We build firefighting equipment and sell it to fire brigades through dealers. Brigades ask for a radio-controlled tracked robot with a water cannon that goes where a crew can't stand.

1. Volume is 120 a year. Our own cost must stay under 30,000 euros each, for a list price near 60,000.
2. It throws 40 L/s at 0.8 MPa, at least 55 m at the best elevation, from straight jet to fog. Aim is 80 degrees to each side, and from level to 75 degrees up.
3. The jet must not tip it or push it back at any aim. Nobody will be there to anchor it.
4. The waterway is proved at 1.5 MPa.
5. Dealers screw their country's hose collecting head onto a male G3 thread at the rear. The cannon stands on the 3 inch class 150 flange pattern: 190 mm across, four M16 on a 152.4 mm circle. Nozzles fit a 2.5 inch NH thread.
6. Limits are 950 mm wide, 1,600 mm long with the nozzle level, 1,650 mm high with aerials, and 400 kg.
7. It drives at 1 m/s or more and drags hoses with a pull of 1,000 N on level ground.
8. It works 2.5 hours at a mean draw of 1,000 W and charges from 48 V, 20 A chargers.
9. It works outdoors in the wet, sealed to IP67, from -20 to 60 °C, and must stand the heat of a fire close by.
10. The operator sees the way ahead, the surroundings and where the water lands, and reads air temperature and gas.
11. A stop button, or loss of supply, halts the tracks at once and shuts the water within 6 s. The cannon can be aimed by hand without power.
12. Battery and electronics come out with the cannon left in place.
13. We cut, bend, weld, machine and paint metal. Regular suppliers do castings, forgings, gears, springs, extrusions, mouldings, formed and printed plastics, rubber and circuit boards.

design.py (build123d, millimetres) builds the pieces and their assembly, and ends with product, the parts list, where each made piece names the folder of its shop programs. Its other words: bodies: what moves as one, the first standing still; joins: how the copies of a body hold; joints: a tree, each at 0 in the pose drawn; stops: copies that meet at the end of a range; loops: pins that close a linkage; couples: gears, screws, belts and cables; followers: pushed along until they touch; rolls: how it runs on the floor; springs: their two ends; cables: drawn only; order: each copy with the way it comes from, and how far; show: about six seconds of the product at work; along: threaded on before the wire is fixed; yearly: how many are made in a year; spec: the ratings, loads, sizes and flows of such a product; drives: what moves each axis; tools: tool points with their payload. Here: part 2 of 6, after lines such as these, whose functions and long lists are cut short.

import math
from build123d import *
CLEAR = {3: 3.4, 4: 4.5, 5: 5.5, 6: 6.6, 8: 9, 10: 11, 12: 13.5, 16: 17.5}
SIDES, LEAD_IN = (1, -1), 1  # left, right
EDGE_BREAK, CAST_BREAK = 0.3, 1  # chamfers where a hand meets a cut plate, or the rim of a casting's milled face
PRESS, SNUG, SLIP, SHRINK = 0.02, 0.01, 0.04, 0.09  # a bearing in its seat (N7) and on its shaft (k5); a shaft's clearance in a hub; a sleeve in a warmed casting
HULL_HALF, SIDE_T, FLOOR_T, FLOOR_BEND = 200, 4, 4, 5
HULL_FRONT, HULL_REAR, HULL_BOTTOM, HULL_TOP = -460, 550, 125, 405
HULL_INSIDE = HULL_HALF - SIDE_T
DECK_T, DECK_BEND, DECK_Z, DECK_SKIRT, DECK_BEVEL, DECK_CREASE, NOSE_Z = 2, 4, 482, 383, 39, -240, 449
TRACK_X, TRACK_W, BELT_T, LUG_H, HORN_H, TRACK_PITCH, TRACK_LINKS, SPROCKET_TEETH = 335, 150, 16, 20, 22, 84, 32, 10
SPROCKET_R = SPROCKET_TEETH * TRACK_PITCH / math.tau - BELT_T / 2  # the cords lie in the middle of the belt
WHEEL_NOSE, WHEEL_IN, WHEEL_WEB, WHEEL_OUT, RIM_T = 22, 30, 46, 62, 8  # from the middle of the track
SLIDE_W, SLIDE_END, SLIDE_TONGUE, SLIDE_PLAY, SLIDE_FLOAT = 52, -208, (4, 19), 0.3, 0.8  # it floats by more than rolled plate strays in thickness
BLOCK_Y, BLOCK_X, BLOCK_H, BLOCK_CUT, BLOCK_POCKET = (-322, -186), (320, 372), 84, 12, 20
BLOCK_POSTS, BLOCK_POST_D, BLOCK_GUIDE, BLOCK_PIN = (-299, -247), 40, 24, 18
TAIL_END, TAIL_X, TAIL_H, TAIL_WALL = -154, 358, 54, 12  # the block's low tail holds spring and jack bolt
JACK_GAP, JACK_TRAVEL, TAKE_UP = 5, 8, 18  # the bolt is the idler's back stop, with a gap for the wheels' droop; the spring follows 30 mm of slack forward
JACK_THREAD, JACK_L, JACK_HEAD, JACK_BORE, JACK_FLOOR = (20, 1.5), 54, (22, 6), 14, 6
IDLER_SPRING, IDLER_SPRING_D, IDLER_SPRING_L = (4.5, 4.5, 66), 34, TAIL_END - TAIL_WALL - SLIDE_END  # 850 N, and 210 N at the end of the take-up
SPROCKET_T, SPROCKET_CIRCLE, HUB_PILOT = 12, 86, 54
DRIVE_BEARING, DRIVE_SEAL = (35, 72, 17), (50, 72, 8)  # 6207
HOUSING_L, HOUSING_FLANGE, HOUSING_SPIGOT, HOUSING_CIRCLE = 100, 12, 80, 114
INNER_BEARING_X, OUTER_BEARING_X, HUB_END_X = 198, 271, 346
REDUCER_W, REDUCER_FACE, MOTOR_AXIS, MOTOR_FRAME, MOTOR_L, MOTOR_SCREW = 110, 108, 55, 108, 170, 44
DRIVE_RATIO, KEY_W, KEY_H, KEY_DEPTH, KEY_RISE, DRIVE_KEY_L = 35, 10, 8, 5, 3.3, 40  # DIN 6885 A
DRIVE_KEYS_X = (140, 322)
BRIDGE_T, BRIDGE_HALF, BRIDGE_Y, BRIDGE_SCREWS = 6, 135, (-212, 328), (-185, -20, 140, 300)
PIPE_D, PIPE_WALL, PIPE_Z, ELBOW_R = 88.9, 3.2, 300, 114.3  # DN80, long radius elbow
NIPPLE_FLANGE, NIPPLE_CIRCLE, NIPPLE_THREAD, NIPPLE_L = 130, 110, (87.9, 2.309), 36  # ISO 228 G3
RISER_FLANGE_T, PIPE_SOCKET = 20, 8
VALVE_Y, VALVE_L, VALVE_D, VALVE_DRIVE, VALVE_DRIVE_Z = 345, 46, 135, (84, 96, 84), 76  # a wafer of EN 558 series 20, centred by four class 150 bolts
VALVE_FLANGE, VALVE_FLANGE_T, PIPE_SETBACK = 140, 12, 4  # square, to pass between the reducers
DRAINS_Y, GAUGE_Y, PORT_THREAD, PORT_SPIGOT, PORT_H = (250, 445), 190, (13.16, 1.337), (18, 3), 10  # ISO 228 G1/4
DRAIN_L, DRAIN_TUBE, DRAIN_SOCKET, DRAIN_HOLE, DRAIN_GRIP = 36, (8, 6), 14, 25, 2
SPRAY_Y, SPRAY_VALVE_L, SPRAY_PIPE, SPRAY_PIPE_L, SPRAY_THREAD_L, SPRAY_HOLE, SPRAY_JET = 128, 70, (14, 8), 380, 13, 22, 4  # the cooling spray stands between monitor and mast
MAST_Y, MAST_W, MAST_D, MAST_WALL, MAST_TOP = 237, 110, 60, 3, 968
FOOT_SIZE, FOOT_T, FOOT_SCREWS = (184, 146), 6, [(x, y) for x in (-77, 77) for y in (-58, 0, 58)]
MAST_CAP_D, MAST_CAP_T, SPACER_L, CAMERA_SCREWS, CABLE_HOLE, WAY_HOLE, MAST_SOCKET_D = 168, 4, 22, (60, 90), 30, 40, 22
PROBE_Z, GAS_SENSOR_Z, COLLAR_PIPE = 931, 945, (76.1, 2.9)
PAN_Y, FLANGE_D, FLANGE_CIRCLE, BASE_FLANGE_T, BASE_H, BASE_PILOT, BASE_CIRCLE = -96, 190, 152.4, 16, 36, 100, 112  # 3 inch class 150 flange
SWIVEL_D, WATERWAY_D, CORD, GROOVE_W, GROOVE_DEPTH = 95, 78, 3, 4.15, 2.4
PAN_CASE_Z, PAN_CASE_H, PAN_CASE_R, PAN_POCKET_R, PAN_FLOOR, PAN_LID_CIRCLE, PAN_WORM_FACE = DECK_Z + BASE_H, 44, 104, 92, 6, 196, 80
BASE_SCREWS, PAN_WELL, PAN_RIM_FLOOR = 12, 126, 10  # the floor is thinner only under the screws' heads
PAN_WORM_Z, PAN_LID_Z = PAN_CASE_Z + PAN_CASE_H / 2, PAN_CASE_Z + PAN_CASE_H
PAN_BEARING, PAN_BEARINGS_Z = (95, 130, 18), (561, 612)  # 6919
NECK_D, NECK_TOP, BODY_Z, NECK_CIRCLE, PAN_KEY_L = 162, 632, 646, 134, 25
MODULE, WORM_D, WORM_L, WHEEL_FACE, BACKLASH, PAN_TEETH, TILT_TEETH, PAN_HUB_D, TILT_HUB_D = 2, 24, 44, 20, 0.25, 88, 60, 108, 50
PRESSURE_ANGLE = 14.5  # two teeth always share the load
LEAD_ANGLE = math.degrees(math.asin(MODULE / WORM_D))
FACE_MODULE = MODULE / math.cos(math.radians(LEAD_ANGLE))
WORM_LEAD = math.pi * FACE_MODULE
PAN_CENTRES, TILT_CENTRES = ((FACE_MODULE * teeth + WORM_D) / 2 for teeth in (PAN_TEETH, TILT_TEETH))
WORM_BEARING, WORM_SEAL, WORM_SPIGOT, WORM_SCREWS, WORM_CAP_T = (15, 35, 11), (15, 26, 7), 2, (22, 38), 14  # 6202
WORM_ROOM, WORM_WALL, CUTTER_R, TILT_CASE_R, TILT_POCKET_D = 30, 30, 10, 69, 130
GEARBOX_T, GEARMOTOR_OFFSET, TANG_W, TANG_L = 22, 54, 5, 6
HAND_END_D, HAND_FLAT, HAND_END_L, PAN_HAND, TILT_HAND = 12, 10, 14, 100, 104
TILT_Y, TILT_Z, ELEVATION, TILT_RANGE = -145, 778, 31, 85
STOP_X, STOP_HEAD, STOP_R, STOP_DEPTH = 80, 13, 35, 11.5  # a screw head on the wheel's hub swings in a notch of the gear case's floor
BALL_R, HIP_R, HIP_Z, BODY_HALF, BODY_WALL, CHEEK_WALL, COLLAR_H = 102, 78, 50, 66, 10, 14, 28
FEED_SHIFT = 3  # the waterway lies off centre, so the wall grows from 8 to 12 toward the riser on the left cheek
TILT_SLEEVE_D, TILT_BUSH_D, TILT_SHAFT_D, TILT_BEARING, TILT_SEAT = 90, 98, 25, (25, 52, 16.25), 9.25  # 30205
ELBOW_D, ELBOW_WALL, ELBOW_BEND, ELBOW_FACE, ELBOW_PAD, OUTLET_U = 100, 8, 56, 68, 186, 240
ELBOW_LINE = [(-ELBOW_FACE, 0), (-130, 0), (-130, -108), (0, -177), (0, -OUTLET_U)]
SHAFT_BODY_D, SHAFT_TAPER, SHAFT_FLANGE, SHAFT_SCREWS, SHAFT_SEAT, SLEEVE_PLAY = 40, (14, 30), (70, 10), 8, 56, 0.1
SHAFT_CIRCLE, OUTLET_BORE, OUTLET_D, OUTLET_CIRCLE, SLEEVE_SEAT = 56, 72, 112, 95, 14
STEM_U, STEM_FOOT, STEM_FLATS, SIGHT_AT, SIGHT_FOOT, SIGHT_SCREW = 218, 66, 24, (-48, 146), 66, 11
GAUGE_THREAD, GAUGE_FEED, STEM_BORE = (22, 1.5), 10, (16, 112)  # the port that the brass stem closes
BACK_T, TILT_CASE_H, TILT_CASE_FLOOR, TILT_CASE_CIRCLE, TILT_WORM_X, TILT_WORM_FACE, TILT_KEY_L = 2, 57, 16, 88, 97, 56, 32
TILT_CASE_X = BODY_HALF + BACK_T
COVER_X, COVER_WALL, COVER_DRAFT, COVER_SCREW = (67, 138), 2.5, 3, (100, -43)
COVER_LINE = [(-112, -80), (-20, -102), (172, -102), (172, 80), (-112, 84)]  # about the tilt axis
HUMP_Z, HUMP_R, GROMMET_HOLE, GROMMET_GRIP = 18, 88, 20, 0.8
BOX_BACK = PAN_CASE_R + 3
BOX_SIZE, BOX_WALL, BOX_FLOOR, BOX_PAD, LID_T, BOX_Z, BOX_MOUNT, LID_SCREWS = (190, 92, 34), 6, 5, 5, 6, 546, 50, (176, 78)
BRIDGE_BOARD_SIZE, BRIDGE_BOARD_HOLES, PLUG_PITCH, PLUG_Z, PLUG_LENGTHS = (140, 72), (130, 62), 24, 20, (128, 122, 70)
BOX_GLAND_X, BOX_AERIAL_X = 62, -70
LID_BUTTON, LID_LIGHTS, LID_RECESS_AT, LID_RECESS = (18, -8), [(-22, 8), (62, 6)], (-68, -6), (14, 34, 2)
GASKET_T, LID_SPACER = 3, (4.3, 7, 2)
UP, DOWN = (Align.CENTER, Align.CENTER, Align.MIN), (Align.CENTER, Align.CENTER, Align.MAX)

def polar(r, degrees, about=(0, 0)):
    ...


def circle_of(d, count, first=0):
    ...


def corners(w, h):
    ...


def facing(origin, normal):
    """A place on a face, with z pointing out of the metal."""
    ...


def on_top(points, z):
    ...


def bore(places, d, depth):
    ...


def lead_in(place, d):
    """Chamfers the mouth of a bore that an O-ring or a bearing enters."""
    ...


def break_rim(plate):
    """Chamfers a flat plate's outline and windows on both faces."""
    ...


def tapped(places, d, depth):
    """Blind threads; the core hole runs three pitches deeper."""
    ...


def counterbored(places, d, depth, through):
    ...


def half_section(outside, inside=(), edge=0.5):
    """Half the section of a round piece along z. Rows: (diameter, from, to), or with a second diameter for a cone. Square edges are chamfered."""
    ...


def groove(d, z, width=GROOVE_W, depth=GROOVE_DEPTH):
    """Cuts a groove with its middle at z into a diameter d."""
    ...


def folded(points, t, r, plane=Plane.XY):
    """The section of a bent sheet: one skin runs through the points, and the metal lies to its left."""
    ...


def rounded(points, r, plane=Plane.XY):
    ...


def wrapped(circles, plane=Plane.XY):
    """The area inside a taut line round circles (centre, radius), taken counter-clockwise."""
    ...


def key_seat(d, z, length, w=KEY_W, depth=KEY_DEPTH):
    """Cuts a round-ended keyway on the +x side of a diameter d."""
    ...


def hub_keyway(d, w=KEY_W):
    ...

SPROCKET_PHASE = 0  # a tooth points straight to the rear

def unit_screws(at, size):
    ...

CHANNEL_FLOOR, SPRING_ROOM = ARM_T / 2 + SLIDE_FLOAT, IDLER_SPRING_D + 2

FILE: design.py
def block_channel():  # guides the slide, in waterproof grease
    with BuildSketch(Plane.XY.offset(CHANNEL_FLOOR)) as channel:
        with Locations((0, SLIDE_END + JACK_TRAVEL + 2)):
            RectangleRounded(SLIDE_W + 2 * SLIDE_PLAY, BLOCK_Y[1] - BLOCK_Y[0], 6, align=(Align.CENTER, Align.MAX))
    return channel.sketch


def block_spring_room():
    with BuildSketch(Plane.XY.offset(SPRING_ROOM / 2)) as room:
        with Locations((0, TAIL_END - TAIL_WALL)):
            RectangleRounded(SPRING_ROOM + 10, IDLER_SPRING_L + TAKE_UP + 3, 5.5, align=(Align.CENTER, Align.MAX))
    return room.sketch


def block_pockets():  # one in the upper and one in the lower edge
    with BuildSketch(Plane.XY.offset(BLOCK_X[1] - TRACK_X)) as pockets:
        with Locations(*[(side * (BLOCK_H / 2 - 4), BLOCK_Y[0] + 54) for side in SIDES]):
            RectangleRounded(36, 56, 10)
    return pockets.sketch


def make_tensioner_block():
    """y as on the robot, z outward from the middle of the track."""
    inner, outer = (x - TRACK_X for x in BLOCK_X)
    front, rear = BLOCK_Y
    half, tail = BLOCK_H / 2, TAIL_H / 2
    neck = (tail, rear - BLOCK_CUT + half - tail)
    edge = [(half - BLOCK_CUT, front), (half, front + BLOCK_CUT), (half, rear - BLOCK_CUT), neck, (tail, TAIL_END - BLOCK_CUT), (tail - BLOCK_CUT, TAIL_END)]
    with BuildPart() as block:
        with BuildSketch(Plane.XY.offset(inner)) as outline:
            Polygon(*edge, *[(-x, y) for x, y in edge[::-1]], align=None)
            fillet([v for v in outline.vertices() if v.Y == neck[1]], CUTTER_R)
        extrude(amount=outer - inner)
        with Locations((0, rear, TAIL_X - TRACK_X)):
            Box(BLOCK_H, TAIL_END - rear, outer, align=(Align.CENTER, Align.MIN, Align.MIN), mode=Mode.SUBTRACT)
        for room in (block_channel(), block_spring_room()):
            extrude(room, -50, mode=Mode.SUBTRACT)
        extrude(block_pockets(), -BLOCK_POCKET, mode=Mode.SUBTRACT)
        posts = on_top([(0, y) for y in BLOCK_POSTS], outer)
        bore(posts, 32, outer - WHEEL_NOSE - 0.5)
        bore(posts, BLOCK_PIN + 0.5, outer)
        bore([facing((0, TAIL_END, 0), (0, 1, 0))], JACK_THREAD[0], TAIL_WALL)
        bore([Pos(0, TAIL_END - TAIL_WALL / 2, TAIL_X - TRACK_X)], 6, TAIL_X - TRACK_X)  # for the screw that locks the jack bolt
    return block.part


# ---------------------------------------------------------------- Track drive; z is the robot's x
def make_sprocket():
    with BuildPart() as sprocket:
        with BuildSketch():
            Circle(SPROCKET_R)
            with PolarLocations(0, SPROCKET_TEETH, SPROCKET_PHASE):
                Polygon((SPROCKET_R - 4, -20), (SPROCKET_R + 13, -11), (SPROCKET_R + 13, 11), (SPROCKET_R - 4, 20), align=None)
            with PolarLocations(88, SPROCKET_TEETH, SPROCKET_PHASE):
                Circle(20, mode=Mode.SUBTRACT)
        extrude(amount=SPROCKET_T)
        bore([Pos(0, 0, SPROCKET_T)], HUB_PILOT + 0.3, SPROCKET_T)
        bore(on_top(circle_of(SPROCKET_CIRCLE, 6), SPROCKET_T), CLEAR[10], SPROCKET_T)
    return sprocket.part


def make_sprocket_hub():
    nose, seat = OUTER_BEARING_X + DRIVE_BEARING[2], TRACK_X - SPROCKET_T / 2
    with BuildPart() as hub:
        outside = [(44, nose, nose + 2), (DRIVE_SEAL[0], nose + 2, seat - 18), (108, seat - 18, seat), (HUB_PILOT, seat, HUB_END_X)]
        revolve(half_section(outside, [(DRIVE_BEARING[0], nose, HUB_END_X)]), Axis.Z)
        bore(on_top(circle_of(SPROCKET_CIRCLE, 6, 30), seat), 10, 18)
        hub_keyway(DRIVE_BEARING[0])
    return hub.part


def make_drive_shaft():
    d, _, width = DRIVE_BEARING
    start, end = HULL_INSIDE - REDUCER_W + 1, HUB_END_X - 1
    steps = (start, INNER_BEARING_X, INNER_BEARING_X + width, OUTER_BEARING_X, OUTER_BEARING_X + width, end)
    with BuildPart() as shaft:
        revolve(half_section(list(zip((d - SLIP, d + SNUG, 42, d + SNUG, d - SLIP), steps, steps[1:])), edge=1), Axis.Z)
        tapped([facing((0, 0, start), (0, 0, -1)), Pos(0, 0, end)], 16, 28)
        for z in DRIVE_KEYS_X:
            key_seat(d, z, DRIVE_KEY_L)
    return shaft.part


HOUSING_D, HOUSING_RING = 148, 133  # the O-ring lies outside the screws


def make_drive_housing():
    _, seat, width = DRIVE_BEARING
    face, end = HULL_HALF + HOUSING_FLANGE, HULL_HALF + HOUSING_L
    shoulders = INNER_BEARING_X + width + 0.2, OUTER_BEARING_X - 0.2
    with BuildPart() as housing:
        outside = [(HOUSING_SPIGOT, HULL_INSIDE + 0.5, HULL_HALF), (HOUSING_D, HULL_HALF, face), (92, face, end)]
        revolve(half_section(outside, [(seat - PRESS, HULL_INSIDE + 0.5, shoulders[0]), (64, *shoulders), (seat - PRESS, shoulders[1], end)]), Axis.Z)
        bore(on_top(circle_of(HOUSING_CIRCLE, 6, 30), face), CLEAR[8], HOUSING_FLANGE)
        with BuildSketch(Plane.XY.offset(HULL_HALF)):
            Circle((HOUSING_RING + GROOVE_W) / 2)
            Circle((HOUSING_RING - GROOVE_W) / 2, mode=Mode.SUBTRACT)
        extrude(amount=GROOVE_DEPTH, mode=Mode.SUBTRACT)
    return housing.part


# ---------------------------------------------------------------- Feed pipe
PIPE_BORE = PIPE_D - 2 * PIPE_WALL
NIPPLE_Y = HULL_REAR - FLOOR_T - 1.6  # its flange bears on a gasket
NIPPLE_T = 14
FEED_Y, INLET_Y = (PAN_Y + ELBOW_R, VALVE_Y - VALVE_L / 2 - PIPE_SETBACK), (VALVE_Y + VALVE_L / 2 + PIPE_SETBACK, NIPPLE_Y - NIPPLE_T + PIPE_SOCKET)
RISER_FLANGE_Z = DECK_Z - DECK_T - BRIDGE_T
RISER_Z = (PIPE_Z + ELBOW_R, RISER_FLANGE_Z - RISER_FLANGE_T + PIPE_SOCKET)
RISER_SPIGOT, RISER_RING = 22, 15


PORTS = [facing((0, y, PIPE_Z + way * PIPE_D / 2), (0, 0, way)) for y, way in (*[(y, -1) for y in DRAINS_Y], (GAUGE_Y, 1), (SPRAY_Y, 1))]  # a drain on each side of the valve; pressure tap and spray forward of it


def pipe(start, end, ports=()):
    """Its +y side is the underside."""
    with BuildPart() as part:
        revolve(half_section([(PIPE_D, 0, end - start)], [(PIPE_BORE, 0, end - start)], 0), Axis.Z)
        for _, y, z in (port.position for port in ports):
            bore([facing((0, PIPE_Z - z, y - start), (0, PIPE_Z - z, 0))], PORT_SPIGOT[0] + 0.25, PIPE_D / 2)
    return part.part


def make_feed_pipe():
    return pipe(*FEED_Y, PORTS[:1] + PORTS[2:])


def make_inlet_pipe():
    return pipe(*INLET_Y, PORTS[1:2])


def make_riser_pipe():
    return pipe(*RISER_Z)


def make_valve_flange():
    """Slipped on, and welded inside and out before the valve goes between."""
    with BuildPart() as flange:
        with BuildSketch():
            RectangleRounded(VALVE_FLANGE, VALVE_FLANGE, 16)
            Circle(PIPE_D / 2 + 0.15, mode=Mode.SUBTRACT)
        extrude(amount=VALVE_FLANGE_T)
        bore(on_top(circle_of(FLANGE_CIRCLE, 4, 45), VALVE_FLANGE_T), CLEAR[16], VALVE_FLANGE_T)
    return flange.part


def make_spray_pipe():  # both threads are sealed with PTFE tape
    d, bore_d = SPRAY_PIPE
    top = SPRAY_PIPE_L - SPRAY_THREAD_L
    with BuildPart() as part:
        revolve(half_section([(PORT_THREAD[0], 0, SPRAY_THREAD_L), (d, SPRAY_THREAD_L, top), (PORT_THREAD[0], top, SPRAY_PIPE_L)], [(bore_d, 0, SPRAY_PIPE_L)], 0), Axis.Z)
        chamfer([part.faces().sort_by(Axis.Z)[end].outer_wire().edge() for end in (0, -1)], LEAD_IN)
    return part.part


def make_pipe_boss():
    with BuildPart() as boss:
        revolve(half_section([(PORT_SPIGOT[0], -PORT_SPIGOT[1], 0), (25, 0, PORT_H)]), Axis.Z)
        bore([Pos(0, 0, PORT_H)], PORT_THREAD[0], PORT_H + PORT_SPIGOT[1])
    return boss.part


DRAIN_END = PIPE_Z - PIPE_D / 2 - PORT_H - DRAIN_L + DRAIN_SOCKET  # where the tube stops in the drain valve


def make_drain_tube():  # it ends just under the hull
    return ring(*DRAIN_TUBE[::-1], DRAIN_END - HULL_BOTTOM + 6)


def make_riser_flange():
    with BuildPart() as flange:
        socket = PIPE_SOCKET - RISER_FLANGE_T
        revolve(half_section([(FLANGE_D, -RISER_FLANGE_T, 0), (SWIVEL_D - 0.1, 0, RISER_SPIGOT)], [(PIPE_D + 0.3, -RISER_FLANGE_T, socket), (WATERWAY_D, socket, RISER_SPIGOT)], 1), Axis.Z)
        groove(SWIVEL_D, RISER_RING)
        bore(on_top(circle_of(FLANGE_CIRCLE, 4, 45), 0), 16, RISER_FLANGE_T)
    return flange.part


def make_inlet_nipple():
    with BuildPart() as nipple:
        socket = PIPE_SOCKET - NIPPLE_T
        revolve(half_section([(NIPPLE_FLANGE, -NIPPLE_T, 0), (NIPPLE_THREAD[0], 0, NIPPLE_L + 14)], [(PIPE_D + 0.3, -NIPPLE_T, socket), (75, socket, NIPPLE_L + 14)], 1.5), Axis.Z)
        groove(NIPPLE_THREAD[0], 17, 6, 1.8)
        bore(on_top(circle_of(NIPPLE_CIRCLE, 4, 45), 0), 8, NIPPLE_T)
    return nipple.part


def make_inlet_gasket():
    with BuildPart() as gasket:
        revolve(half_section([(NIPPLE_FLANGE, 0, 2)], [(91, 0, 2)], 0), Axis.Z)
        bore(on_top(circle_of(NIPPLE_CIRCLE, 4, 45), 2), CLEAR[8], 2)
    return gasket.part


# ---------------------------------------------------------------- Mast
def make_mast_tube():
    foot = DECK_Z + FOOT_T
    with BuildPart() as tube:
        with BuildSketch():
            RectangleRounded(MAST_W, MAST_D, 2 * MAST_WALL)
            RectangleRounded(MAST_W - 2 * MAST_WALL, MAST_D - 2 * MAST_WALL, MAST_WALL, mode=Mode.SUBTRACT)
        extrude(amount=MAST_TOP - foot)
        bore([facing((0, -MAST_D / 2, PROBE_Z - foot), (0, -1, 0)), facing((MAST_W / 2, 0, GAS_SENSOR_Z - foot), (1, 0, 0))], 12, MAST_WALL)
    return tube.part


def make_mast_foot():
    with BuildPart() as foot:
        with BuildSketch():
            RectangleRounded(*FOOT_SIZE, 8)
        extrude(amount=FOOT_T)
        bore(on_top(FOOT_SCREWS, FOOT_T), CLEAR[6] + 0.4, FOOT_T)
        bore([Pos(0, 0, FOOT_T)], WAY_HOLE, FOOT_T)
    return foot.part


def make_mast_disc():
    with BuildPart() as disc:
        Cylinder(MAST_CAP_D / 2, MAST_CAP_T, align=UP)
        bore(on_top(corners(*CAMERA_SCREWS), MAST_CAP_T), CLEAR[6], MAST_CAP_T)
        bore([Pos(0, 0, MAST_CAP_T)], CABLE_HOLE, MAST_CAP_T)
    return disc.part


def make_camera_spacer():
    with BuildPart() as spacer:
        revolve(half_section([(20, 0, SPACER_L)], [(CLEAR[6], 0, SPACER_L)]), Axis.Z)
    return spacer.part


def make_camera_collar():  # keeps flying debris off the cable between the discs
    with BuildPart() as collar:
        revolve(half_section([(COLLAR_PIPE[0], 0, SPACER_L - 0.5)], [(COLLAR_PIPE[0] - 2 * COLLAR_PIPE[1], 0, SPACER_L - 0.5)], 0), Axis.Z)
    return collar.part


# ---------------------------------------------------------------- Monitor: pan axis; z as on the robot
BASE_RINGS, BODY_RING = (PAN_CASE_Z - 11, PAN_CASE_Z - 1.5), BODY_Z + 7  # O-rings of the swivel tube
SOCKET_ROOM, WEEP_D, WHEEL_RECESS = 35, 3, (114, 2)
PAN_WHEEL_Z = PAN_WORM_Z - WHEEL_FACE / 2
CIRCLIP_Z, PAN_KEY_Z = PAN_WHEEL_Z + WHEEL_RECESS[1], PAN_WHEEL_Z + 16  # the circlip runs 2 above the case's screw heads
PAN_LID_SCREWS = [polar(PAN_LID_CIRCLE / 2, a) for a in (0, 36, 144, 180, 216, 324)]
PAN_RANGE = 90
PAN_STOPS = [polar(73, 270 + k * (PAN_RANGE + 13)) for k in (0, 1, -1)]  # a screw head on the worm wheel meets two under the housing, 5 degrees past the range
CIRCLIP_T, CIRCLIP_GROOVE = 3, 91.5  # DIN 471 95 x 3


def make_monitor_base():  # hard anodised for the O-rings that turn in its bore; what passes the first one weeps out at the rear
    with BuildPart() as base:
        revolve(half_section([(FLANGE_D, 0, BASE_FLANGE_T), (124, BASE_FLANGE_T, BASE_H), (BASE_PILOT, BASE_H, BASE_H + 3)], [(SWIVEL_D, 0, BASE_H + 3)], 0.8), Axis.Z)
        bore(on_top(circle_of(FLANGE_CIRCLE, 4, 45), BASE_FLANGE_T), 19, BASE_FLANGE_T)
        bore(on_top(circle_of(FLANGE_CIRCLE, 4, 45), BASE_H), SOCKET_ROOM, BASE_H - BASE_FLANGE_T)
        tapped(on_top(circle_of(BASE_CIRCLE, BASE_SCREWS), BASE_H), 5, 12)
        weep = polar(62, 90 + 180 / BASE_SCREWS)
        bore([facing((*weep, sum(BASE_RINGS) / 2 - DECK_Z), (*weep, 0))], WEEP_D, 20)
    return base.part


def worm_ends(centre, way, across, half):
    """Both end faces of a worm's bore: z points out of the case, y away from the wheel."""
    return [Location(Plane(Vector(centre) + Vector(way) * (end * half), x_dir=Vector(across).cross(Vector(way) * end), z_dir=Vector(way) * end)) for end in SIDES]


def worm_bore(ends, half):
    bore(ends, WORM_ROOM, half + 1)
    bore(ends, WORM_BEARING[1], WORM_SPIGOT + WORM_BEARING[2] + 1)
    tapped([end * p for end in ends for p in on_top(corners(*WORM_SCREWS), 0)], 4, 10)


# Both gear cases are packed with calcium sulphonate EP grease, NLGI 2, and topped up through a nipple over each worm
PAN_NIPPLE, TILT_NIPPLE = Pos(52, PAN_CENTRES, PAN_CASE_H), Pos(TILT_CENTRES + 4, 0, TILT_CASE_H)
NECK_PLUG = facing((*polar(NECK_D / 2, 250), 600), (*polar(1, 250), 0))


def make_pan_case():
    with BuildPart() as case:
        with BuildSketch() as outline:
            Circle(PAN_CASE_R)
            RectangleRounded(2 * PAN_WORM_FACE, PAN_CENTRES + WORM_WALL, 3, align=(Align.CENTER, Align.MIN))
            RectangleRounded(2 * BOX_MOUNT + 20, BOX_BACK, 3, align=(Align.CENTER, Align.MAX))
            fillet([v for v in outline.vertices() if abs(math.hypot(v.X, v.Y) - PAN_CASE_R) < 0.01 and abs(v.Y) > 1], CUTTER_R)
        extrude(amount=PAN_CASE_H)
        break_rim(case)
        top = Pos(0, 0, PAN_CASE_H)
        bore([top], 2 * PAN_POCKET_R, PAN_CASE_H - PAN_RIM_FLOOR)
        bore([top], PAN_WELL, PAN_CASE_H - PAN_FLOOR)
        bore([top], BASE_PILOT + 0.1, PAN_CASE_H)
        bore(on_top(circle_of(BASE_CIRCLE, BASE_SCREWS), PAN_FLOOR), CLEAR[5], PAN_FLOOR)
        tapped(on_top(PAN_LID_SCREWS, PAN_CASE_H), 6, 14)
        bore([PAN_NIPPLE], 6, PAN_CASE_H / 2)
        worm_bore(worm_ends((0, PAN_CENTRES, PAN_CASE_H / 2), (1, 0, 0), (0, 1, 0), PAN_WORM_FACE), PAN_WORM_FACE)
        tapped([facing((side * BOX_MOUNT, -BOX_BACK, BOX_Z - PAN_CASE_Z), (0, -1, 0)) for side in SIDES], 6, 14)
    return case.part


def make_pan_housing():
    _, seat, width = PAN_BEARING
    low, high = PAN_BEARINGS_Z[0] + width + 0.2, PAN_BEARINGS_Z[1]
    with BuildPart() as housing:
        outside = [(2 * PAN_POCKET_R - 0.1, PAN_LID_Z - 3, PAN_LID_Z), (2 * PAN_CASE_R + 2, PAN_LID_Z, PAN_LID_Z + 8), (NECK_D, PAN_LID_Z + 8, 612), (NECK_D + 6, 612, 622), (NECK_D, 622, NECK_TOP)]
        revolve(half_section(outside, [(seat - PRESS, PAN_LID_Z - 3, low), (120, low, high), (seat - PRESS, high, NECK_TOP)], 1), Axis.Z)
        tapped([Pos(x, y, PAN_LID_Z - 3) * Rot(180, 0, 0) for x, y in PAN_STOPS[1:]], 6, 12)
        bore(on_top(PAN_LID_SCREWS, PAN_LID_Z + 8), CLEAR[6], 8)
        bore([NECK_PLUG], 12, NECK_D / 4)  # the room between the bearings is filled with grease through it
    return housing.part


def make_swivel_tube():
    foot, shoulder = PAN_CASE_Z - 18, PAN_BEARINGS_Z[1] + PAN_BEARING[2]
    with BuildPart() as tube:
        outside = [(SWIVEL_D - 0.4, foot, PAN_WHEEL_Z - 8), (SWIVEL_D - 0.1, PAN_WHEEL_Z - 8, PAN_BEARINGS_Z[0]), (SWIVEL_D + PRESS, PAN_BEARINGS_Z[0], shoulder), (104, shoulder, NECK_TOP + 1),
                   (NECK_D + 4, NECK_TOP + 1, BODY_Z), (SWIVEL_D - 0.1, BODY_Z, BODY_Z + 14)]
        revolve(half_section(outside, [(WATERWAY_D, foot, BODY_Z + 14)], 1), Axis.Z)
        for z in (*BASE_RINGS, BODY_RING):
            groove(SWIVEL_D, z)
        groove(SWIVEL_D, CIRCLIP_Z - 3.15 / 2, 3.15, (SWIVEL_D - CIRCLIP_GROOVE) / 2)
        key_seat(SWIVEL_D, PAN_KEY_Z, PAN_KEY_L)
        counterbored([facing((x, y, NECK_TOP + 1), (0, 0, -1)) for x, y in circle_of(NECK_CIRCLE, 6)], 8, 8, BODY_Z - NECK_TOP - 1)
    return tube.part


def gear_outline(teeth, first):
    """Involute teeth; the first is centred on that angle."""
    pitch = FACE_MODULE * teeth / 2
    angle = math.atan(math.tan(math.radians(PRESSURE_ANGLE)) * FACE_MODULE / MODULE)
    base, root, tip = pitch * math.cos(angle), pitch - 1.25 * MODULE, pitch + MODULE

    def half(r):
        at = math.acos(min(base / r, 1))
        return math.degrees((WORM_LEAD / 2 - BACKLASH) / (2 * pitch) + math.tan(angle) - angle - math.tan(at) + at)
    with BuildLine() as tooth:
        ThreePointArc(*[polar(r, first - half(r)) for r in (root, pitch, tip)])
        Line(polar(tip, first - half(tip)), polar(tip, first + half(tip)))
        ThreePointArc(*[polar(r, first + half(r)) for r in (tip, pitch, root)])
        Line(polar(root, first + half(root)), polar(root, first + 360 / teeth - half(root)))
    return Face(Wire([edge.rotate(Axis.Z, 360 * k / teeth) for k in range(teeth) for edge in tooth.edges()]))


def worm_wheel(teeth, d, hub_d, hub, key):
    """Right-hand helical teeth from z = 0 to the face width, and a hub above them."""
    twist = math.degrees(WHEEL_FACE * math.tan(math.radians(LEAD_ANGLE)) / (FACE_MODULE * teeth / 2))
    with BuildPart() as part:
        add(Solid.extrude_linear_with_rotation(gear_outline(teeth, -twist / 2), (0, 0, 0), (0, 0, WHEEL_FACE), twist))
        with Locations((0, 0, WHEEL_FACE)):
            Cylinder(hub_d / 2, hub, align=UP)
        bore([Pos(0, 0, WHEEL_FACE + hub)], d, WHEEL_FACE + hub)
        chamfer([e for e in part.edges().filter_by(GeomType.CIRCLE) if abs(e.radius - d / 2) < 0.01], 0.5)
        hub_keyway(d, key)
    return part.part


# The pan axis carries neither weight nor recoil, so a crossed helical pair does: 660 MPa at its rated torque, of the 1000 that such pairs bear in bronze on hardened steel.
def make_pan_wheel():  # the hob cuts no throat
    with BuildPart() as part:
        add(worm_wheel(PAN_TEETH, SWIVEL_D, PAN_HUB_D, PAN_BEARINGS_Z[0] - PAN_WHEEL_Z - WHEEL_FACE, KEY_W))
        tapped(on_top(PAN_STOPS[:1], WHEEL_FACE), 6, 12)
        bore([facing((0, 0, 0), (0, 0, -1))], *WHEEL_RECESS)
    return part.part


TILT_BEARING_X = BODY_HALF - TILT_SEAT
TILT_SHAFT_END = TILT_WORM_X + WHEEL_FACE / 2
TILT_KEY_X, TILT_KEY_W, END_PLATE_T = TILT_SHAFT_END - 17.5, 8, 8


def tilt_stop_notch(short=0):
    """Its flanks stop the screw's head with the nozzle level and at the top of its range."""
    ends = 180 - TILT_RANGE, 180
    apex = polar(STOP_HEAD / 2 / math.sin(math.radians(TILT_RANGE / 2)), sum(ends) / 2 + 180)
    with BuildSketch(Plane.XY.offset(TILT_CASE_FLOOR)) as notch:
        Circle(STOP_R - short)
        Polygon(apex, *[polar(3 * STOP_R, end, apex) for end in ends], align=None, mode=Mode.INTERSECT)
        fillet(notch.vertices(), 3)
    return notch.sketch


def tooth_gap(z):
    """What the worm's thread sweeps out of the tilt wheel as the two roll, z off the wheel's middle plane."""
    pitch, reach, slope = TILT_CENTRES - WORM_D / 2, WORM_D / 2 + 1.25 * MODULE, math.tan(math.radians(PRESSURE_ANGLE))
    root = TILT_CENTRES - math.sqrt(reach ** 2 - z ** 2)

    def flank(r, side):
        angles = []
        for turn in (k / 1000 for k in range(-450, 451)):
            u = TILT_CENTRES - r * math.cos(turn)
            if math.hypot(u, z) < reach + 1e-6:
                thread = WORM_LEAD * math.atan2(z, u) / math.tau + side * (WORM_LEAD / 4 + BACKLASH / 2 - slope * (math.hypot(u, z) - WORM_D / 2))
                angles.append(turn + (thread - r * math.sin(turn)) / pitch)
        return *polar(r, math.degrees(max(angles) if side > 0 else min(angles))), z

    left, right = ([flank(root + rise * MODULE, side) for rise in (0.05, 0.5, 1.1, 1.7, 2.5)] for side in SIDES)
    with BuildLine() as gap:
        Spline(*left)
        Line(left[-1], right[-1])
        Spline(*right[::-1])
        Line(right[0], left[0])
    return gap.wire()


TILT_HUB_L = TILT_SHAFT_END - WHEEL_FACE - TILT_BEARING_X - TILT_BEARING[2]
HUB_SCREW = facing((0, TILT_HUB_D / 2, TILT_SHAFT_END - STOP_X), (0, 1, 0))


# The tilt wheel holds the nozzle's weight, and needs a throat for line contact: 260 MPa at its rated torque by ISO/TS 14521, of 425.
def make_tilt_wheel():  # a stock wheel with its bore, keyway and set screw hole
    height = WHEEL_FACE + TILT_HUB_L
    gap = Solid.make_loft([tooth_gap(k * (WHEEL_FACE + 1) / 6) for k in range(-3, 4)])
    with BuildPart() as part:
        revolve(half_section([(FACE_MODULE * TILT_TEETH + 3 * MODULE, 0, WHEEL_FACE), (TILT_HUB_D, WHEEL_FACE, height)], [(TILT_SHAFT_D, 0, height)]), Axis.Z)
        hub_keyway(TILT_SHAFT_D, TILT_KEY_W)
        bore([HUB_SCREW], 8, TILT_HUB_D / 2)
        with Locations((0, 0, WHEEL_FACE / 2)):
            Torus(TILT_CENTRES, WORM_D / 2 - MODULE, mode=Mode.SUBTRACT)
            with PolarLocations(0, TILT_TEETH, 180 / TILT_TEETH):
                add(gap, mode=Mode.SUBTRACT)
    return part.part


WORM_TIP, WORM_ROOT = WORM_D + 2 * MODULE, WORM_D - 2.5 * MODULE
WORM_GAP = WORM_LEAD / 2 - 2.5 * MODULE * math.tan(math.radians(PRESSURE_ANGLE))  # width of the groove at its root


def worm_section(face, hand):
    journal, _, width = WORM_BEARING
    shoulder, start, end = face - WORM_SPIGOT - width - 0.1, -face + 1, hand + HAND_END_L
    rows = [(journal + SNUG, start, -shoulder), (WORM_ROOT - 0.4, -shoulder, -WORM_L / 2), (WORM_TIP, -WORM_L / 2, WORM_L / 2), (WORM_ROOT - 0.4, WORM_L / 2, shoulder),
            (journal + SNUG, shoulder, face - 1), (journal - 0.05, face - 1, hand), (HAND_END_D, hand, end)]
    return half_section(rows)


def worm(face, hand):
    """Single start, right-handed. The gearmotor's tang enters the slot at -z; the handwheel sits on the flat at +z."""
    journal, start, end = WORM_BEARING[0], -face + 1, hand + HAND_END_L
    flare = (WORM_TIP / 2 + 0.5 - WORM_ROOT / 2) * math.tan(math.radians(PRESSURE_ANGLE))
    with BuildPart() as turn:
        with BuildLine():
            Helix(WORM_LEAD, WORM_LEAD, WORM_D / 2)
        with BuildSketch(Plane.XZ):
            Polygon((WORM_ROOT / 2, -WORM_GAP / 2), (WORM_TIP / 2 + 0.5, -WORM_GAP / 2 - flare), (WORM_TIP / 2 + 0.5, WORM_GAP / 2 + flare), (WORM_ROOT / 2, WORM_GAP / 2), align=None)
        sweep(is_frenet=True)
    with BuildPart() as part:
        revolve(worm_section(face, hand), Axis.Z)
        for k in range(-4, 4):
            with Locations((0, 0, k * WORM_LEAD)):
                add(turn.part, mode=Mode.SUBTRACT)
        with Locations((0, 0, start)):
            Box(TANG_W + 0.1, journal + 1, TANG_L + 1, align=UP, mode=Mode.SUBTRACT)
        with Locations((HAND_FLAT - HAND_END_D / 2, 0, end)):
            Box(HAND_END_D, HAND_END_D, HAND_END_L, align=(Align.MIN, Align.CENTER, Align.MAX), mode=Mode.SUBTRACT)
        tapped([Pos(0, 0, end)], 4, 10)
    return part.part


def make_pan_worm():
    return worm(PAN_WORM_FACE, PAN_HAND)


def make_tilt_worm():
    return worm(TILT_WORM_FACE, TILT_HAND)


def make_worm_cap():
    seat = WORM_CAP_T - WORM_SEAL[2]
    with BuildPart() as cap:
        revolve(half_section([(WORM_BEARING[1] - 0.1, -WORM_SPIGOT, 0), (56, 0, WORM_CAP_T)], [(23, -WORM_SPIGOT, seat), (WORM_SEAL[1], seat, WORM_CAP_T)]), Axis.Z)
        counterbored(on_top(corners(*WORM_SCREWS), WORM_CAP_T), 4, 6, WORM_CAP_T)
    return cap.part


def hand_bore(top):
    """The D-shaped socket of a handwheel, and the hole for its screw."""
    with BuildPart(mode=Mode.PRIVATE) as socket:
        with BuildSketch():
            Circle(HAND_END_D / 2 + 0.15)
            split(bisect_by=Plane.YZ.offset(HAND_FLAT - HAND_END_D / 2 + 0.15), keep=Keep.BOTTOM)
        extrude(amount=HAND_END_L)
    add(socket.part, mode=Mode.SUBTRACT)
    bore([Pos(0, 0, top)], 9, top - HAND_END_L - 4)
    bore([Pos(0, 0, top)], CLEAR[4], top)


def make_tilt_handwheel():
    with BuildPart() as handwheel:
        with BuildSketch(Plane.XY.offset(6)) as star:
            Circle(59)
            with PolarLocations(68, 6, 20):
                Circle(22, mode=Mode.SUBTRACT)
            fillet(star.vertices(), 7)
        extrude(amount=16)
        fillet(handwheel.edges().group_by(Axis.Z)[-1], 3)
        revolve(half_section([(22, 0, 6, 32)], edge=0), Axis.Z)
        with BuildSketch(Plane.XY.offset(6)):  # hollow underneath
            with PolarLocations(37, 6, 50):
                Circle(11)
        extrude(amount=12, mode=Mode.SUBTRACT)
        hand_bore(22)
    return handwheel.part


def make_pan_knob():
    with BuildPart() as knob:
        revolve(half_section([(72, -8, 16), (80, 16, 22)], [(64, -8, 0), (0, 0, 22)], 1.5), Axis.Z)
        with BuildSketch():  # hollow behind
            Circle(32)
            Circle(12, mode=Mode.SUBTRACT)
        extrude(amount=17, mode=Mode.SUBTRACT)
        hand_bore(22)
    return knob.part


# ---------------------------------------------------------------- Monitor: body and tilt axis
BALL_AT = Vector(0, TILT_Y - PAN_Y, TILT_Z - BODY_Z)
BODY_FOOT = Rot(180, 0, 0)
RIGHT_CHEEK, LEFT_CHEEK = (Pos(side * BODY_HALF, BALL_AT.Y, BALL_AT.Z) * Rot(0, 90 * side, 0) for side in (-1, 1))
BODY_MOUTHS = [(BODY_FOOT, SWIVEL_D - 8, 48), (RIGHT_CHEEK, TILT_BUSH_D - 6, 26)]  # as cored
SHAFT_BOSS_X, SHAFT_RINGS, BLEND = 38, (-ELBOW_PAD + 8, 39.5, 49.5), 3
SHAFT_BORE, SEAL_BUSH_D, SEAL_BUSH_X, CAGE_ROOM = TILT_SHAFT_D + 0.15, 34, (34, 53.5), 42  # the shaft's bearing seat passes through these bores

SHAFT_HOLES = circle_of(SHAFT_CIRCLE, SHAFT_SCREWS, 180 / SHAFT_SCREWS)
WEEP_X, WEEP_WAY, WEEP_MOUTH = sum(SHAFT_RINGS[1:]) / 2, (5, 3), 46  # what passes the shaft's first O-ring runs out by a slanted hole and down a groove in the cheek
WEEP_AT = Vector(BODY_HALF, BALL_AT.Y, BALL_AT.Z - WEEP_MOUTH)
WEEP_RUN = Vector(WEEP_X, BALL_AT.Y, BALL_AT.Z - SEAL_BUSH_D / 2) - WEEP_AT


def pear(inset):
    """The body's smooth form: the ball about the tilt axis, drawn down to a smaller one over the neck."""
    hip = Vector(0, 0, HIP_Z)
    way = BALL_AT - hip
    with BuildPart() as form:
        with BuildSketch(Plane(hip, x_dir=way, z_dir=Vector(1, 0, 0).cross(way))):
            add(wrapped([((0, 0), HIP_R - inset), ((way.length, 0), BALL_R - inset)]))
            split(bisect_by=Plane.XZ)
        revolve(axis=Axis(hip, way))
    return form.part


def body_outside():
    with BuildPart() as body:
        add(pear(0))
        with Locations((0, 0, 2)):
            Box(2 * BODY_HALF, 400, 400, align=UP, mode=Mode.INTERSECT)
        revolve(half_section([(NECK_D, 0, COLLAR_H - 6), (NECK_D, COLLAR_H - 6, COLLAR_H, NECK_D - 16)], edge=0), Axis.Z)
        fillet(body.edges(Select.NEW), BLEND)
    return body.part


def body_room():
    """The cored waterway: from the neck through the ball to the mouth on the right."""
    with BuildPart() as room:
        with Locations((-FEED_SHIFT, 0, 0)):
            add(pear(BODY_WALL))
        with Locations((0, 0, COLLAR_H - 4)):
            Box(2 * (BODY_HALF - CHEEK_WALL), 400, 400, align=UP, mode=Mode.INTERSECT)
        fillet(room.faces().filter_by(GeomType.PLANE).edges(), 5)
        with Locations(Pos(SHAFT_BOSS_X, BALL_AT.Y, BALL_AT.Z) * Rot(0, 90, 0)):
            Cone(50, 58, 20, align=UP, mode=Mode.SUBTRACT)
        fillet(room.edges(Select.NEW), BLEND)
        for mouth, d, depth in BODY_MOUTHS:
            with Locations(mouth):
                Cylinder(d / 2, depth, align=DOWN)
    return room.part


def make_monitor_body():
    with BuildPart() as body:
        add(body_outside())
        add(body_room(), mode=Mode.SUBTRACT)
        bore([BODY_FOOT], SWIVEL_D, 15)
        tapped([BODY_FOOT * p for p in on_top(circle_of(NECK_CIRCLE, 6), 0)], 8, 14)
        bore([RIGHT_CHEEK], TILT_BUSH_D, CHEEK_WALL + 1)
        bore([LEFT_CHEEK], TILT_BEARING[1] - PRESS, TILT_SEAT)
        bore([LEFT_CHEEK], CAGE_ROOM, BODY_HALF - SEAL_BUSH_X[1])
        bore([LEFT_CHEEK], SEAL_BUSH_D, BODY_HALF - SHAFT_BOSS_X + 1)
        bore([facing(WEEP_AT, -WEEP_RUN) * Pos(0, 0, 5)], WEEP_WAY[0], WEEP_RUN.length + 7)
        with BuildSketch(Plane.YZ.offset(BODY_HALF)):
            with Locations((WEEP_AT.Y, WEEP_AT.Z - 30)):
                SlotCenterToCenter(60, WEEP_WAY[0], rotation=90)
        extrude(amount=-WEEP_WAY[1], mode=Mode.SUBTRACT)
        for place, d in ((BODY_FOOT, SWIVEL_D), (RIGHT_CHEEK, TILT_BUSH_D), (LEFT_CHEEK, TILT_BEARING[1] - PRESS)):
            lead_in(place, d)
        tapped([LEFT_CHEEK * p for p in on_top(circle_of(TILT_CASE_CIRCLE, 4, 45), 0)], 8, 15)
    return body.part


def elbow_tube(d):
    with BuildPart() as tube:
        with BuildLine():
            FilletPolyline(*ELBOW_LINE, radius=ELBOW_BEND)
        with BuildSketch(Plane((-ELBOW_FACE, 0, 0), x_dir=(0, 0, 1), z_dir=(-1, 0, 0))):
            Circle(d / 2)
        sweep()
    return tube.part


ELBOW_MOUTH, ELBOW_BACK, ELBOW_OUTLET = Pos(-ELBOW_FACE, 0, 0) * Rot(0, 90, 0), Pos(-ELBOW_PAD, 0, 0) * Rot(0, -90, 0), Pos(0, -OUTLET_U, 0) * Rot(90, 0, 0)
STEM_PLACE, SIGHT_PLACE = Pos(0, -STEM_U, STEM_FOOT), Pos(SIGHT_AT[0], -SIGHT_AT[1], SIGHT_FOOT)
ELBOW_FLANGES, ELBOW_BOSSES = [(ELBOW_MOUTH, 124, 18), (ELBOW_BACK, 72, 70), (ELBOW_OUTLET, OUTLET_D, 24)], [(STEM_PLACE, 30), (SIGHT_PLACE, 42)]


def elbow_outside():
    """About the tilt axis (x); the jet leaves along -y."""
    with BuildPart() as elbow:
        add(elbow_tube(ELBOW_D))
        for place, d, length in ELBOW_FLANGES:
            with Locations(place):
                add(round_part([(d - 28, -length, 8 - length, d), (d, 8 - length, 0)], edge=0))
            fillet(elbow.edges(Select.NEW), BLEND + 1)
        for place, d in ELBOW_BOSSES:
            with Locations(place):
                Cone(d / 2 + 2, d / 2, 34, align=DOWN)
            fillet(elbow.edges(Select.NEW), BLEND + 1)
    return elbow.part


def elbow_room():
    with BuildPart() as room:
        add(elbow_tube(ELBOW_D - 2 * ELBOW_WALL))
        with Locations(ELBOW_OUTLET):
            Cylinder(OUTLET_D / 2, 24, align=DOWN, mode=Mode.SUBTRACT)
        fillet(room.edges(Select.NEW), BLEND)
        with Locations(ELBOW_OUTLET):
            Cylinder(OUTLET_BORE / 2 - 3, 24, align=DOWN)
    return room.part


def make_outlet_elbow():
    with BuildPart() as elbow:
        add(elbow_outside())
        chamfer([elbow.faces().sort_by_distance(place.position)[0].edge() for place, *_ in ELBOW_FLANGES], CAST_BREAK)
        add(elbow_room(), mode=Mode.SUBTRACT)
        bore([ELBOW_MOUTH], TILT_SLEEVE_D, SLEEVE_SEAT)
        bore([ELBOW_BACK], SHAFT_BODY_D, SHAFT_SEAT)
        tapped([ELBOW_BACK * p for p in on_top(SHAFT_HOLES, 0)], 6, 12)
        bore([ELBOW_OUTLET], OUTLET_BORE, 13)
        tapped([ELBOW_OUTLET * p for p in on_top(circle_of(OUTLET_CIRCLE, 6), 0)], 6, 12)
        for place, d in ((ELBOW_MOUTH, TILT_SLEEVE_D), (ELBOW_BACK, SHAFT_BODY_D), (ELBOW_OUTLET, OUTLET_BORE)):
            lead_in(place, d)
        bore([STEM_PLACE], GAUGE_THREAD[0], 14.5)
        bore([STEM_PLACE], GAUGE_THREAD[0] - GAUGE_THREAD[1], 19)
        bore([STEM_PLACE], GAUGE_FEED, STEM_FOOT / 2 + 3)
        tapped([SIGHT_PLACE * Pos(side * SIGHT_SCREW, 0) for side in SIDES], 5, 9)
    return elbow.part


TILT_RINGS = (-ELBOW_FACE - 7, -BODY_HALF + 8)


def make_tilt_sleeve():  # z is the robot's x
    start, end = -ELBOW_FACE - SLEEVE_SEAT, -BODY_HALF + 17
    with BuildPart() as sleeve:
        revolve(half_section([(TILT_SLEEVE_D + SHRINK, start, -ELBOW_FACE), (TILT_SLEEVE_D - SLEEVE_PLAY, -ELBOW_FACE, end)], [(WATERWAY_D, start, end)], 1), Axis.Z)
        for z in TILT_RINGS:
            groove(TILT_SLEEVE_D, z)
    return sleeve.part


def make_tilt_bush():  # its bore closes by 0.06 in the body
    with BuildPart() as bush:
        revolve(half_section([(110, -1.6, 0), (TILT_BUSH_D + SHRINK, 0, 17)], [(TILT_SLEEVE_D + 0.06, -1.6, 17)]), Axis.Z)
    return bush.part


def make_seal_bush():  # the shaft's two O-rings turn in it, with a leak-off between them; z is the robot's x
    start, seat = SEAL_BUSH_X
    with BuildPart() as bush:
        revolve(half_section([(SEAL_BUSH_D - 1, start, start + 1.5, SEAL_BUSH_D + 0.05), (SEAL_BUSH_D + 0.05, start + 1.5, seat), (38, seat, seat + 1.5)], [(SHAFT_BORE + 2, start, start + 2, SHAFT_BORE), (SHAFT_BORE, start + 2, seat + 1.5)]), Axis.Z)
        groove(SEAL_BUSH_D, WEEP_X, WEEP_D, 1.5)
        bore([facing((side * SEAL_BUSH_D / 2, 0, WEEP_X), (side, 0, 0)) for side in SIDES], 2, 6)
    return bush.part


def make_tilt_shaft():  # stiff enough that the recoil skews the sleeve by a quarter of its play; z is the robot's x
    seat = TILT_BEARING_X, TILT_BEARING_X + TILT_BEARING[2]
    with BuildPart() as shaft:
        rows = [(SHAFT_FLANGE[0], -ELBOW_PAD - SHAFT_FLANGE[1], -ELBOW_PAD), (SHAFT_BODY_D - SLIP, -ELBOW_PAD, SHAFT_TAPER[0]), (SHAFT_BODY_D - SLIP, *SHAFT_TAPER, TILT_SHAFT_D - SLIP),
                (TILT_SHAFT_D - SLIP, SHAFT_TAPER[1], seat[0]), (TILT_SHAFT_D + PRESS, *seat), (TILT_SHAFT_D - SLIP, seat[1], TILT_SHAFT_END)]
        revolve(half_section(rows, edge=1), Axis.Z)
        for d, z in zip((SHAFT_BODY_D, TILT_SHAFT_D, TILT_SHAFT_D), SHAFT_RINGS):
            groove(d, z)
        bore(on_top(SHAFT_HOLES, -ELBOW_PAD), CLEAR[6], SHAFT_FLANGE[1])
        tapped([Pos(0, 0, TILT_SHAFT_END)], 10, 20)
        key_seat(TILT_SHAFT_D, TILT_KEY_X, TILT_KEY_L, TILT_KEY_W, 4)
    return shaft.part


def make_tilt_end_plate():  # carries the water's thrust on the elbow, 9.5 kN at proof
    with BuildPart() as plate:
        revolve(half_section([(32, 0, END_PLATE_T)], [(CLEAR[10], 0, END_PLATE_T)]), Axis.Z)
    return plate.part


def make_tilt_case():  # x runs to the rear, y up, z to the left
    with BuildPart() as case:
        with BuildSketch() as outline:
            Circle(TILT_CASE_R)
            RectangleRounded(TILT_CENTRES + WORM_WALL, 2 * TILT_WORM_FACE, 3, align=(Align.MIN, Align.CENTER))
            fillet(outline.vertices().filter_by_position(Axis.X, 1, TILT_CASE_R - 1), CUTTER_R)
        extrude(amount=TILT_CASE_H)
        top = Pos(0, 0, TILT_CASE_H)
        bore([top], TILT_POCKET_D, TILT_CASE_H - TILT_CASE_FLOOR)
        bore([top], TILT_BEARING[1] + 0.05, TILT_CASE_H)
        counterbored(on_top(circle_of(TILT_CASE_CIRCLE, 4, 45), TILT_CASE_FLOOR), 8, 9, TILT_CASE_FLOOR)
        extrude(tilt_stop_notch(), -STOP_DEPTH, mode=Mode.SUBTRACT)
        bore([TILT_NIPPLE], 6, TILT_CASE_H / 2)
        worm_bore(worm_ends((TILT_CENTRES, 0, TILT_WORM_X - TILT_CASE_X), (0, 1, 0), (1, 0, 0), TILT_WORM_FACE), TILT_WORM_FACE)
    return case.part


def cover_outline(inset, z=0):
    with BuildSketch(Plane.XY.offset(z)) as outline:
        add(rounded(COVER_LINE, 34))
        if inset:
            offset(amount=-inset)
    return outline.sketch


def cover_form(inset, below=0):
    """The drive cover's outside, or with an inset its inside; x runs to the rear, y up, z to the left."""
    height, lean = COVER_X[1] - COVER_X[0] - inset, math.tan(math.radians(COVER_DRAFT))
    with BuildPart() as form:
        extrude(cover_outline(inset - below * lean, -below), height + below, dir=(0, 0, 1), taper=COVER_DRAFT)
        fillet(form.edges().group_by(Axis.Z)[-1], 18 - inset)
        with Locations((0, HUMP_Z, -below)):  # the hump over the worm wheel
            Cone(HUMP_R - 1.1 * inset + below / 2, HUMP_R - 1.1 * inset - 26, 52 + below, align=UP)
    return form.part


def cover_screws():
    z = COVER_SCREW[0] - COVER_X[0]
    lean = z * math.tan(math.radians(COVER_DRAFT))
    return [Pos(x - way * lean, COVER_SCREW[1], z) * Rot(0, way * (90 - COVER_DRAFT), 0) for x, way in ((COVER_LINE[0][0], -1), (COVER_LINE[2][0], 1))]


BACK_HOLES, COVER_SLOT_X = [(-88, 48), (134, 60)], 146  # where the cables come in: through the back plate, and from below
JUNCTION_AT, JUNCTION_SIZE = (-84, -12), (24, 52, 20)


def make_drive_cover():
    with BuildPart() as cover:
        add(cover_form(0))
        add(cover_form(COVER_WALL, 1), mode=Mode.SUBTRACT)
        bore(cover_screws(), CLEAR[4] + 0.5, 2 * COVER_WALL)
        for x, way in ((TILT_CENTRES, -1), (COVER_SLOT_X, 1)):  # slots for the worm and the cable
            with BuildSketch(Plane.XZ.offset(60 * way)):
                with Locations((x, 0)):
                    SlotCenterToCenter(2 * (TILT_WORM_X - COVER_X[0]), 18, rotation=90)
            extrude(amount=50 * way, mode=Mode.SUBTRACT)
    return cover.part


def make_cover_back():  # closes the cover and carries it on two tabs
    lean, back = math.tan(math.radians(COVER_DRAFT)), BODY_HALF - COVER_X[0]
    ends = COVER_LINE[0][0] + COVER_WALL, COVER_LINE[2][0] - COVER_WALL
    line = [(ends[0] + 45 * lean, 45), (ends[0] + back * lean, back), (ends[1] - back * lean, back), (ends[1] - 45 * lean, 45)]
    with BuildPart() as plate:
        with BuildSketch(Plane.XY.offset(back)):
            add(cover_outline(COVER_WALL + 0.5))
            with Locations((0, HUMP_Z)):
                Circle(HUMP_R - COVER_WALL - 1.5)
            with Locations(*[(x, COVER_SCREW[1]) for x in ends]):
                Rectangle(16, 26, mode=Mode.SUBTRACT)
        extrude(amount=BACK_T)
        extrude(folded(line, BACK_T, BACK_T, Plane.XZ.offset(-COVER_SCREW[1])), 10, both=True)
        top = back + BACK_T
        bore([Pos(0, 0, top)], TILT_BEARING[1] + 0.5, BACK_T)
        bore(on_top(circle_of(TILT_CASE_CIRCLE, 4, 45), top), CLEAR[8], BACK_T)
        bore(on_top(BACK_HOLES, top), GROMMET_HOLE, BACK_T)
        bore(on_top(unit_screws(JUNCTION_AT, JUNCTION_SIZE), top), CLEAR[4], BACK_T)
        bore([p * Pos(0, 0, -COVER_WALL + 0.1) for p in cover_screws()], CLEAR[4], BACK_T + 0.2)
    return plate.part


def box_plugs():
    return [facing((BOX_SIZE[0] / 2, k * PLUG_PITCH, PLUG_Z), (1, 0, 0)) for k in (1, 0, -1)]


BOX_AERIAL, BOX_GLAND = (facing((x, BOX_SIZE[1] / 2, PLUG_Z), (0, 1, 0)) for x in (BOX_AERIAL_X, BOX_GLAND_X))


def make_control_box():  # z points to the front
    w, h, depth = BOX_SIZE
    with BuildPart() as box:
        with BuildSketch():
            RectangleRounded(w, h, 8)
        extrude(amount=depth)
        with BuildSketch(Plane.XY.offset(BOX_FLOOR + BOX_PAD)) as room:
            Rectangle(w - 2 * BOX_WALL, h - 2 * BOX_WALL)
            with Locations(*corners(w, h)):
                Rectangle(26, 26, mode=Mode.SUBTRACT)
            chamfer([v for v in room.vertices() if abs(v.X) < w / 2 - 10 and abs(v.Y) < h / 2 - 10], 1)
            offset(amount=-5.5)
            offset(amount=5.5)
        extrude(amount=depth, mode=Mode.SUBTRACT)
        with BuildSketch(Plane.XY.offset(BOX_FLOOR)):  # the board rests on the ledges at both ends
            RectangleRounded(BRIDGE_BOARD_HOLES[0] - 8, h - 2 * BOX_WALL, 6)
        extrude(amount=BOX_PAD, mode=Mode.SUBTRACT)
        tapped(on_top(corners(*BRIDGE_BOARD_HOLES), BOX_FLOOR + BOX_PAD), 3, 6)
        tapped(on_top(corners(*LID_SCREWS), depth), 4, 10)
        bore(on_top([(side * BOX_MOUNT, 0) for side in SIDES], BOX_FLOOR), CLEAR[6], BOX_FLOOR)
        bore(box_plugs(), 12, BOX_WALL + 1)
        bore([BOX_AERIAL], 6, BOX_WALL + 2)
        bore([BOX_GLAND], 16, BOX_WALL + 2)
    return box.part


def lid_recess():
    with BuildSketch(Plane.XY.offset(LID_T)) as recess:
        with Locations(LID_RECESS_AT):
            RectangleRounded(*LID_RECESS[:2], 5.5)
    return recess.sketch


def make_control_lid():
    with BuildPart() as lid:
        with BuildSketch():
            RectangleRounded(*BOX_SIZE[:2], 8)
        extrude(amount=LID_T)
        chamfer(lid.edges().group_by(Axis.Z)[-1], 2)
        counterbored(on_top(corners(*LID_SCREWS), LID_T), 4, 3, LID_T)
        bore([Pos(LID_BUTTON[0], LID_BUTTON[1], LID_T)], 16, LID_T)
        bore(on_top(LID_LIGHTS, LID_T), 6, LID_T)
        extrude(lid_recess(), -LID_RECESS[2], mode=Mode.SUBTRACT)
    return lid.part


def make_lid_gasket():  # closed-cell sponge, squeezed by a third until the lid meets four spacers
    w, h, _ = BOX_SIZE
    with BuildPart() as gasket:
        with BuildSketch():
            RectangleRounded(w, h, 8)
            Polygon(*[(a * x, b * y) for a, b in ((1, 1), (-1, 1), (-1, -1), (1, -1)) for x, y in ((w / 2 - BOX_WALL, h / 2 - 18), (w / 2 - 18, h / 2 - BOX_WALL))[::a * b]], align=None, mode=Mode.SUBTRACT)
        extrude(amount=GASKET_T)
        bore(on_top(corners(*LID_SCREWS), GASKET_T), LID_SPACER[1] + 0.2, GASKET_T)
    return gasket.part
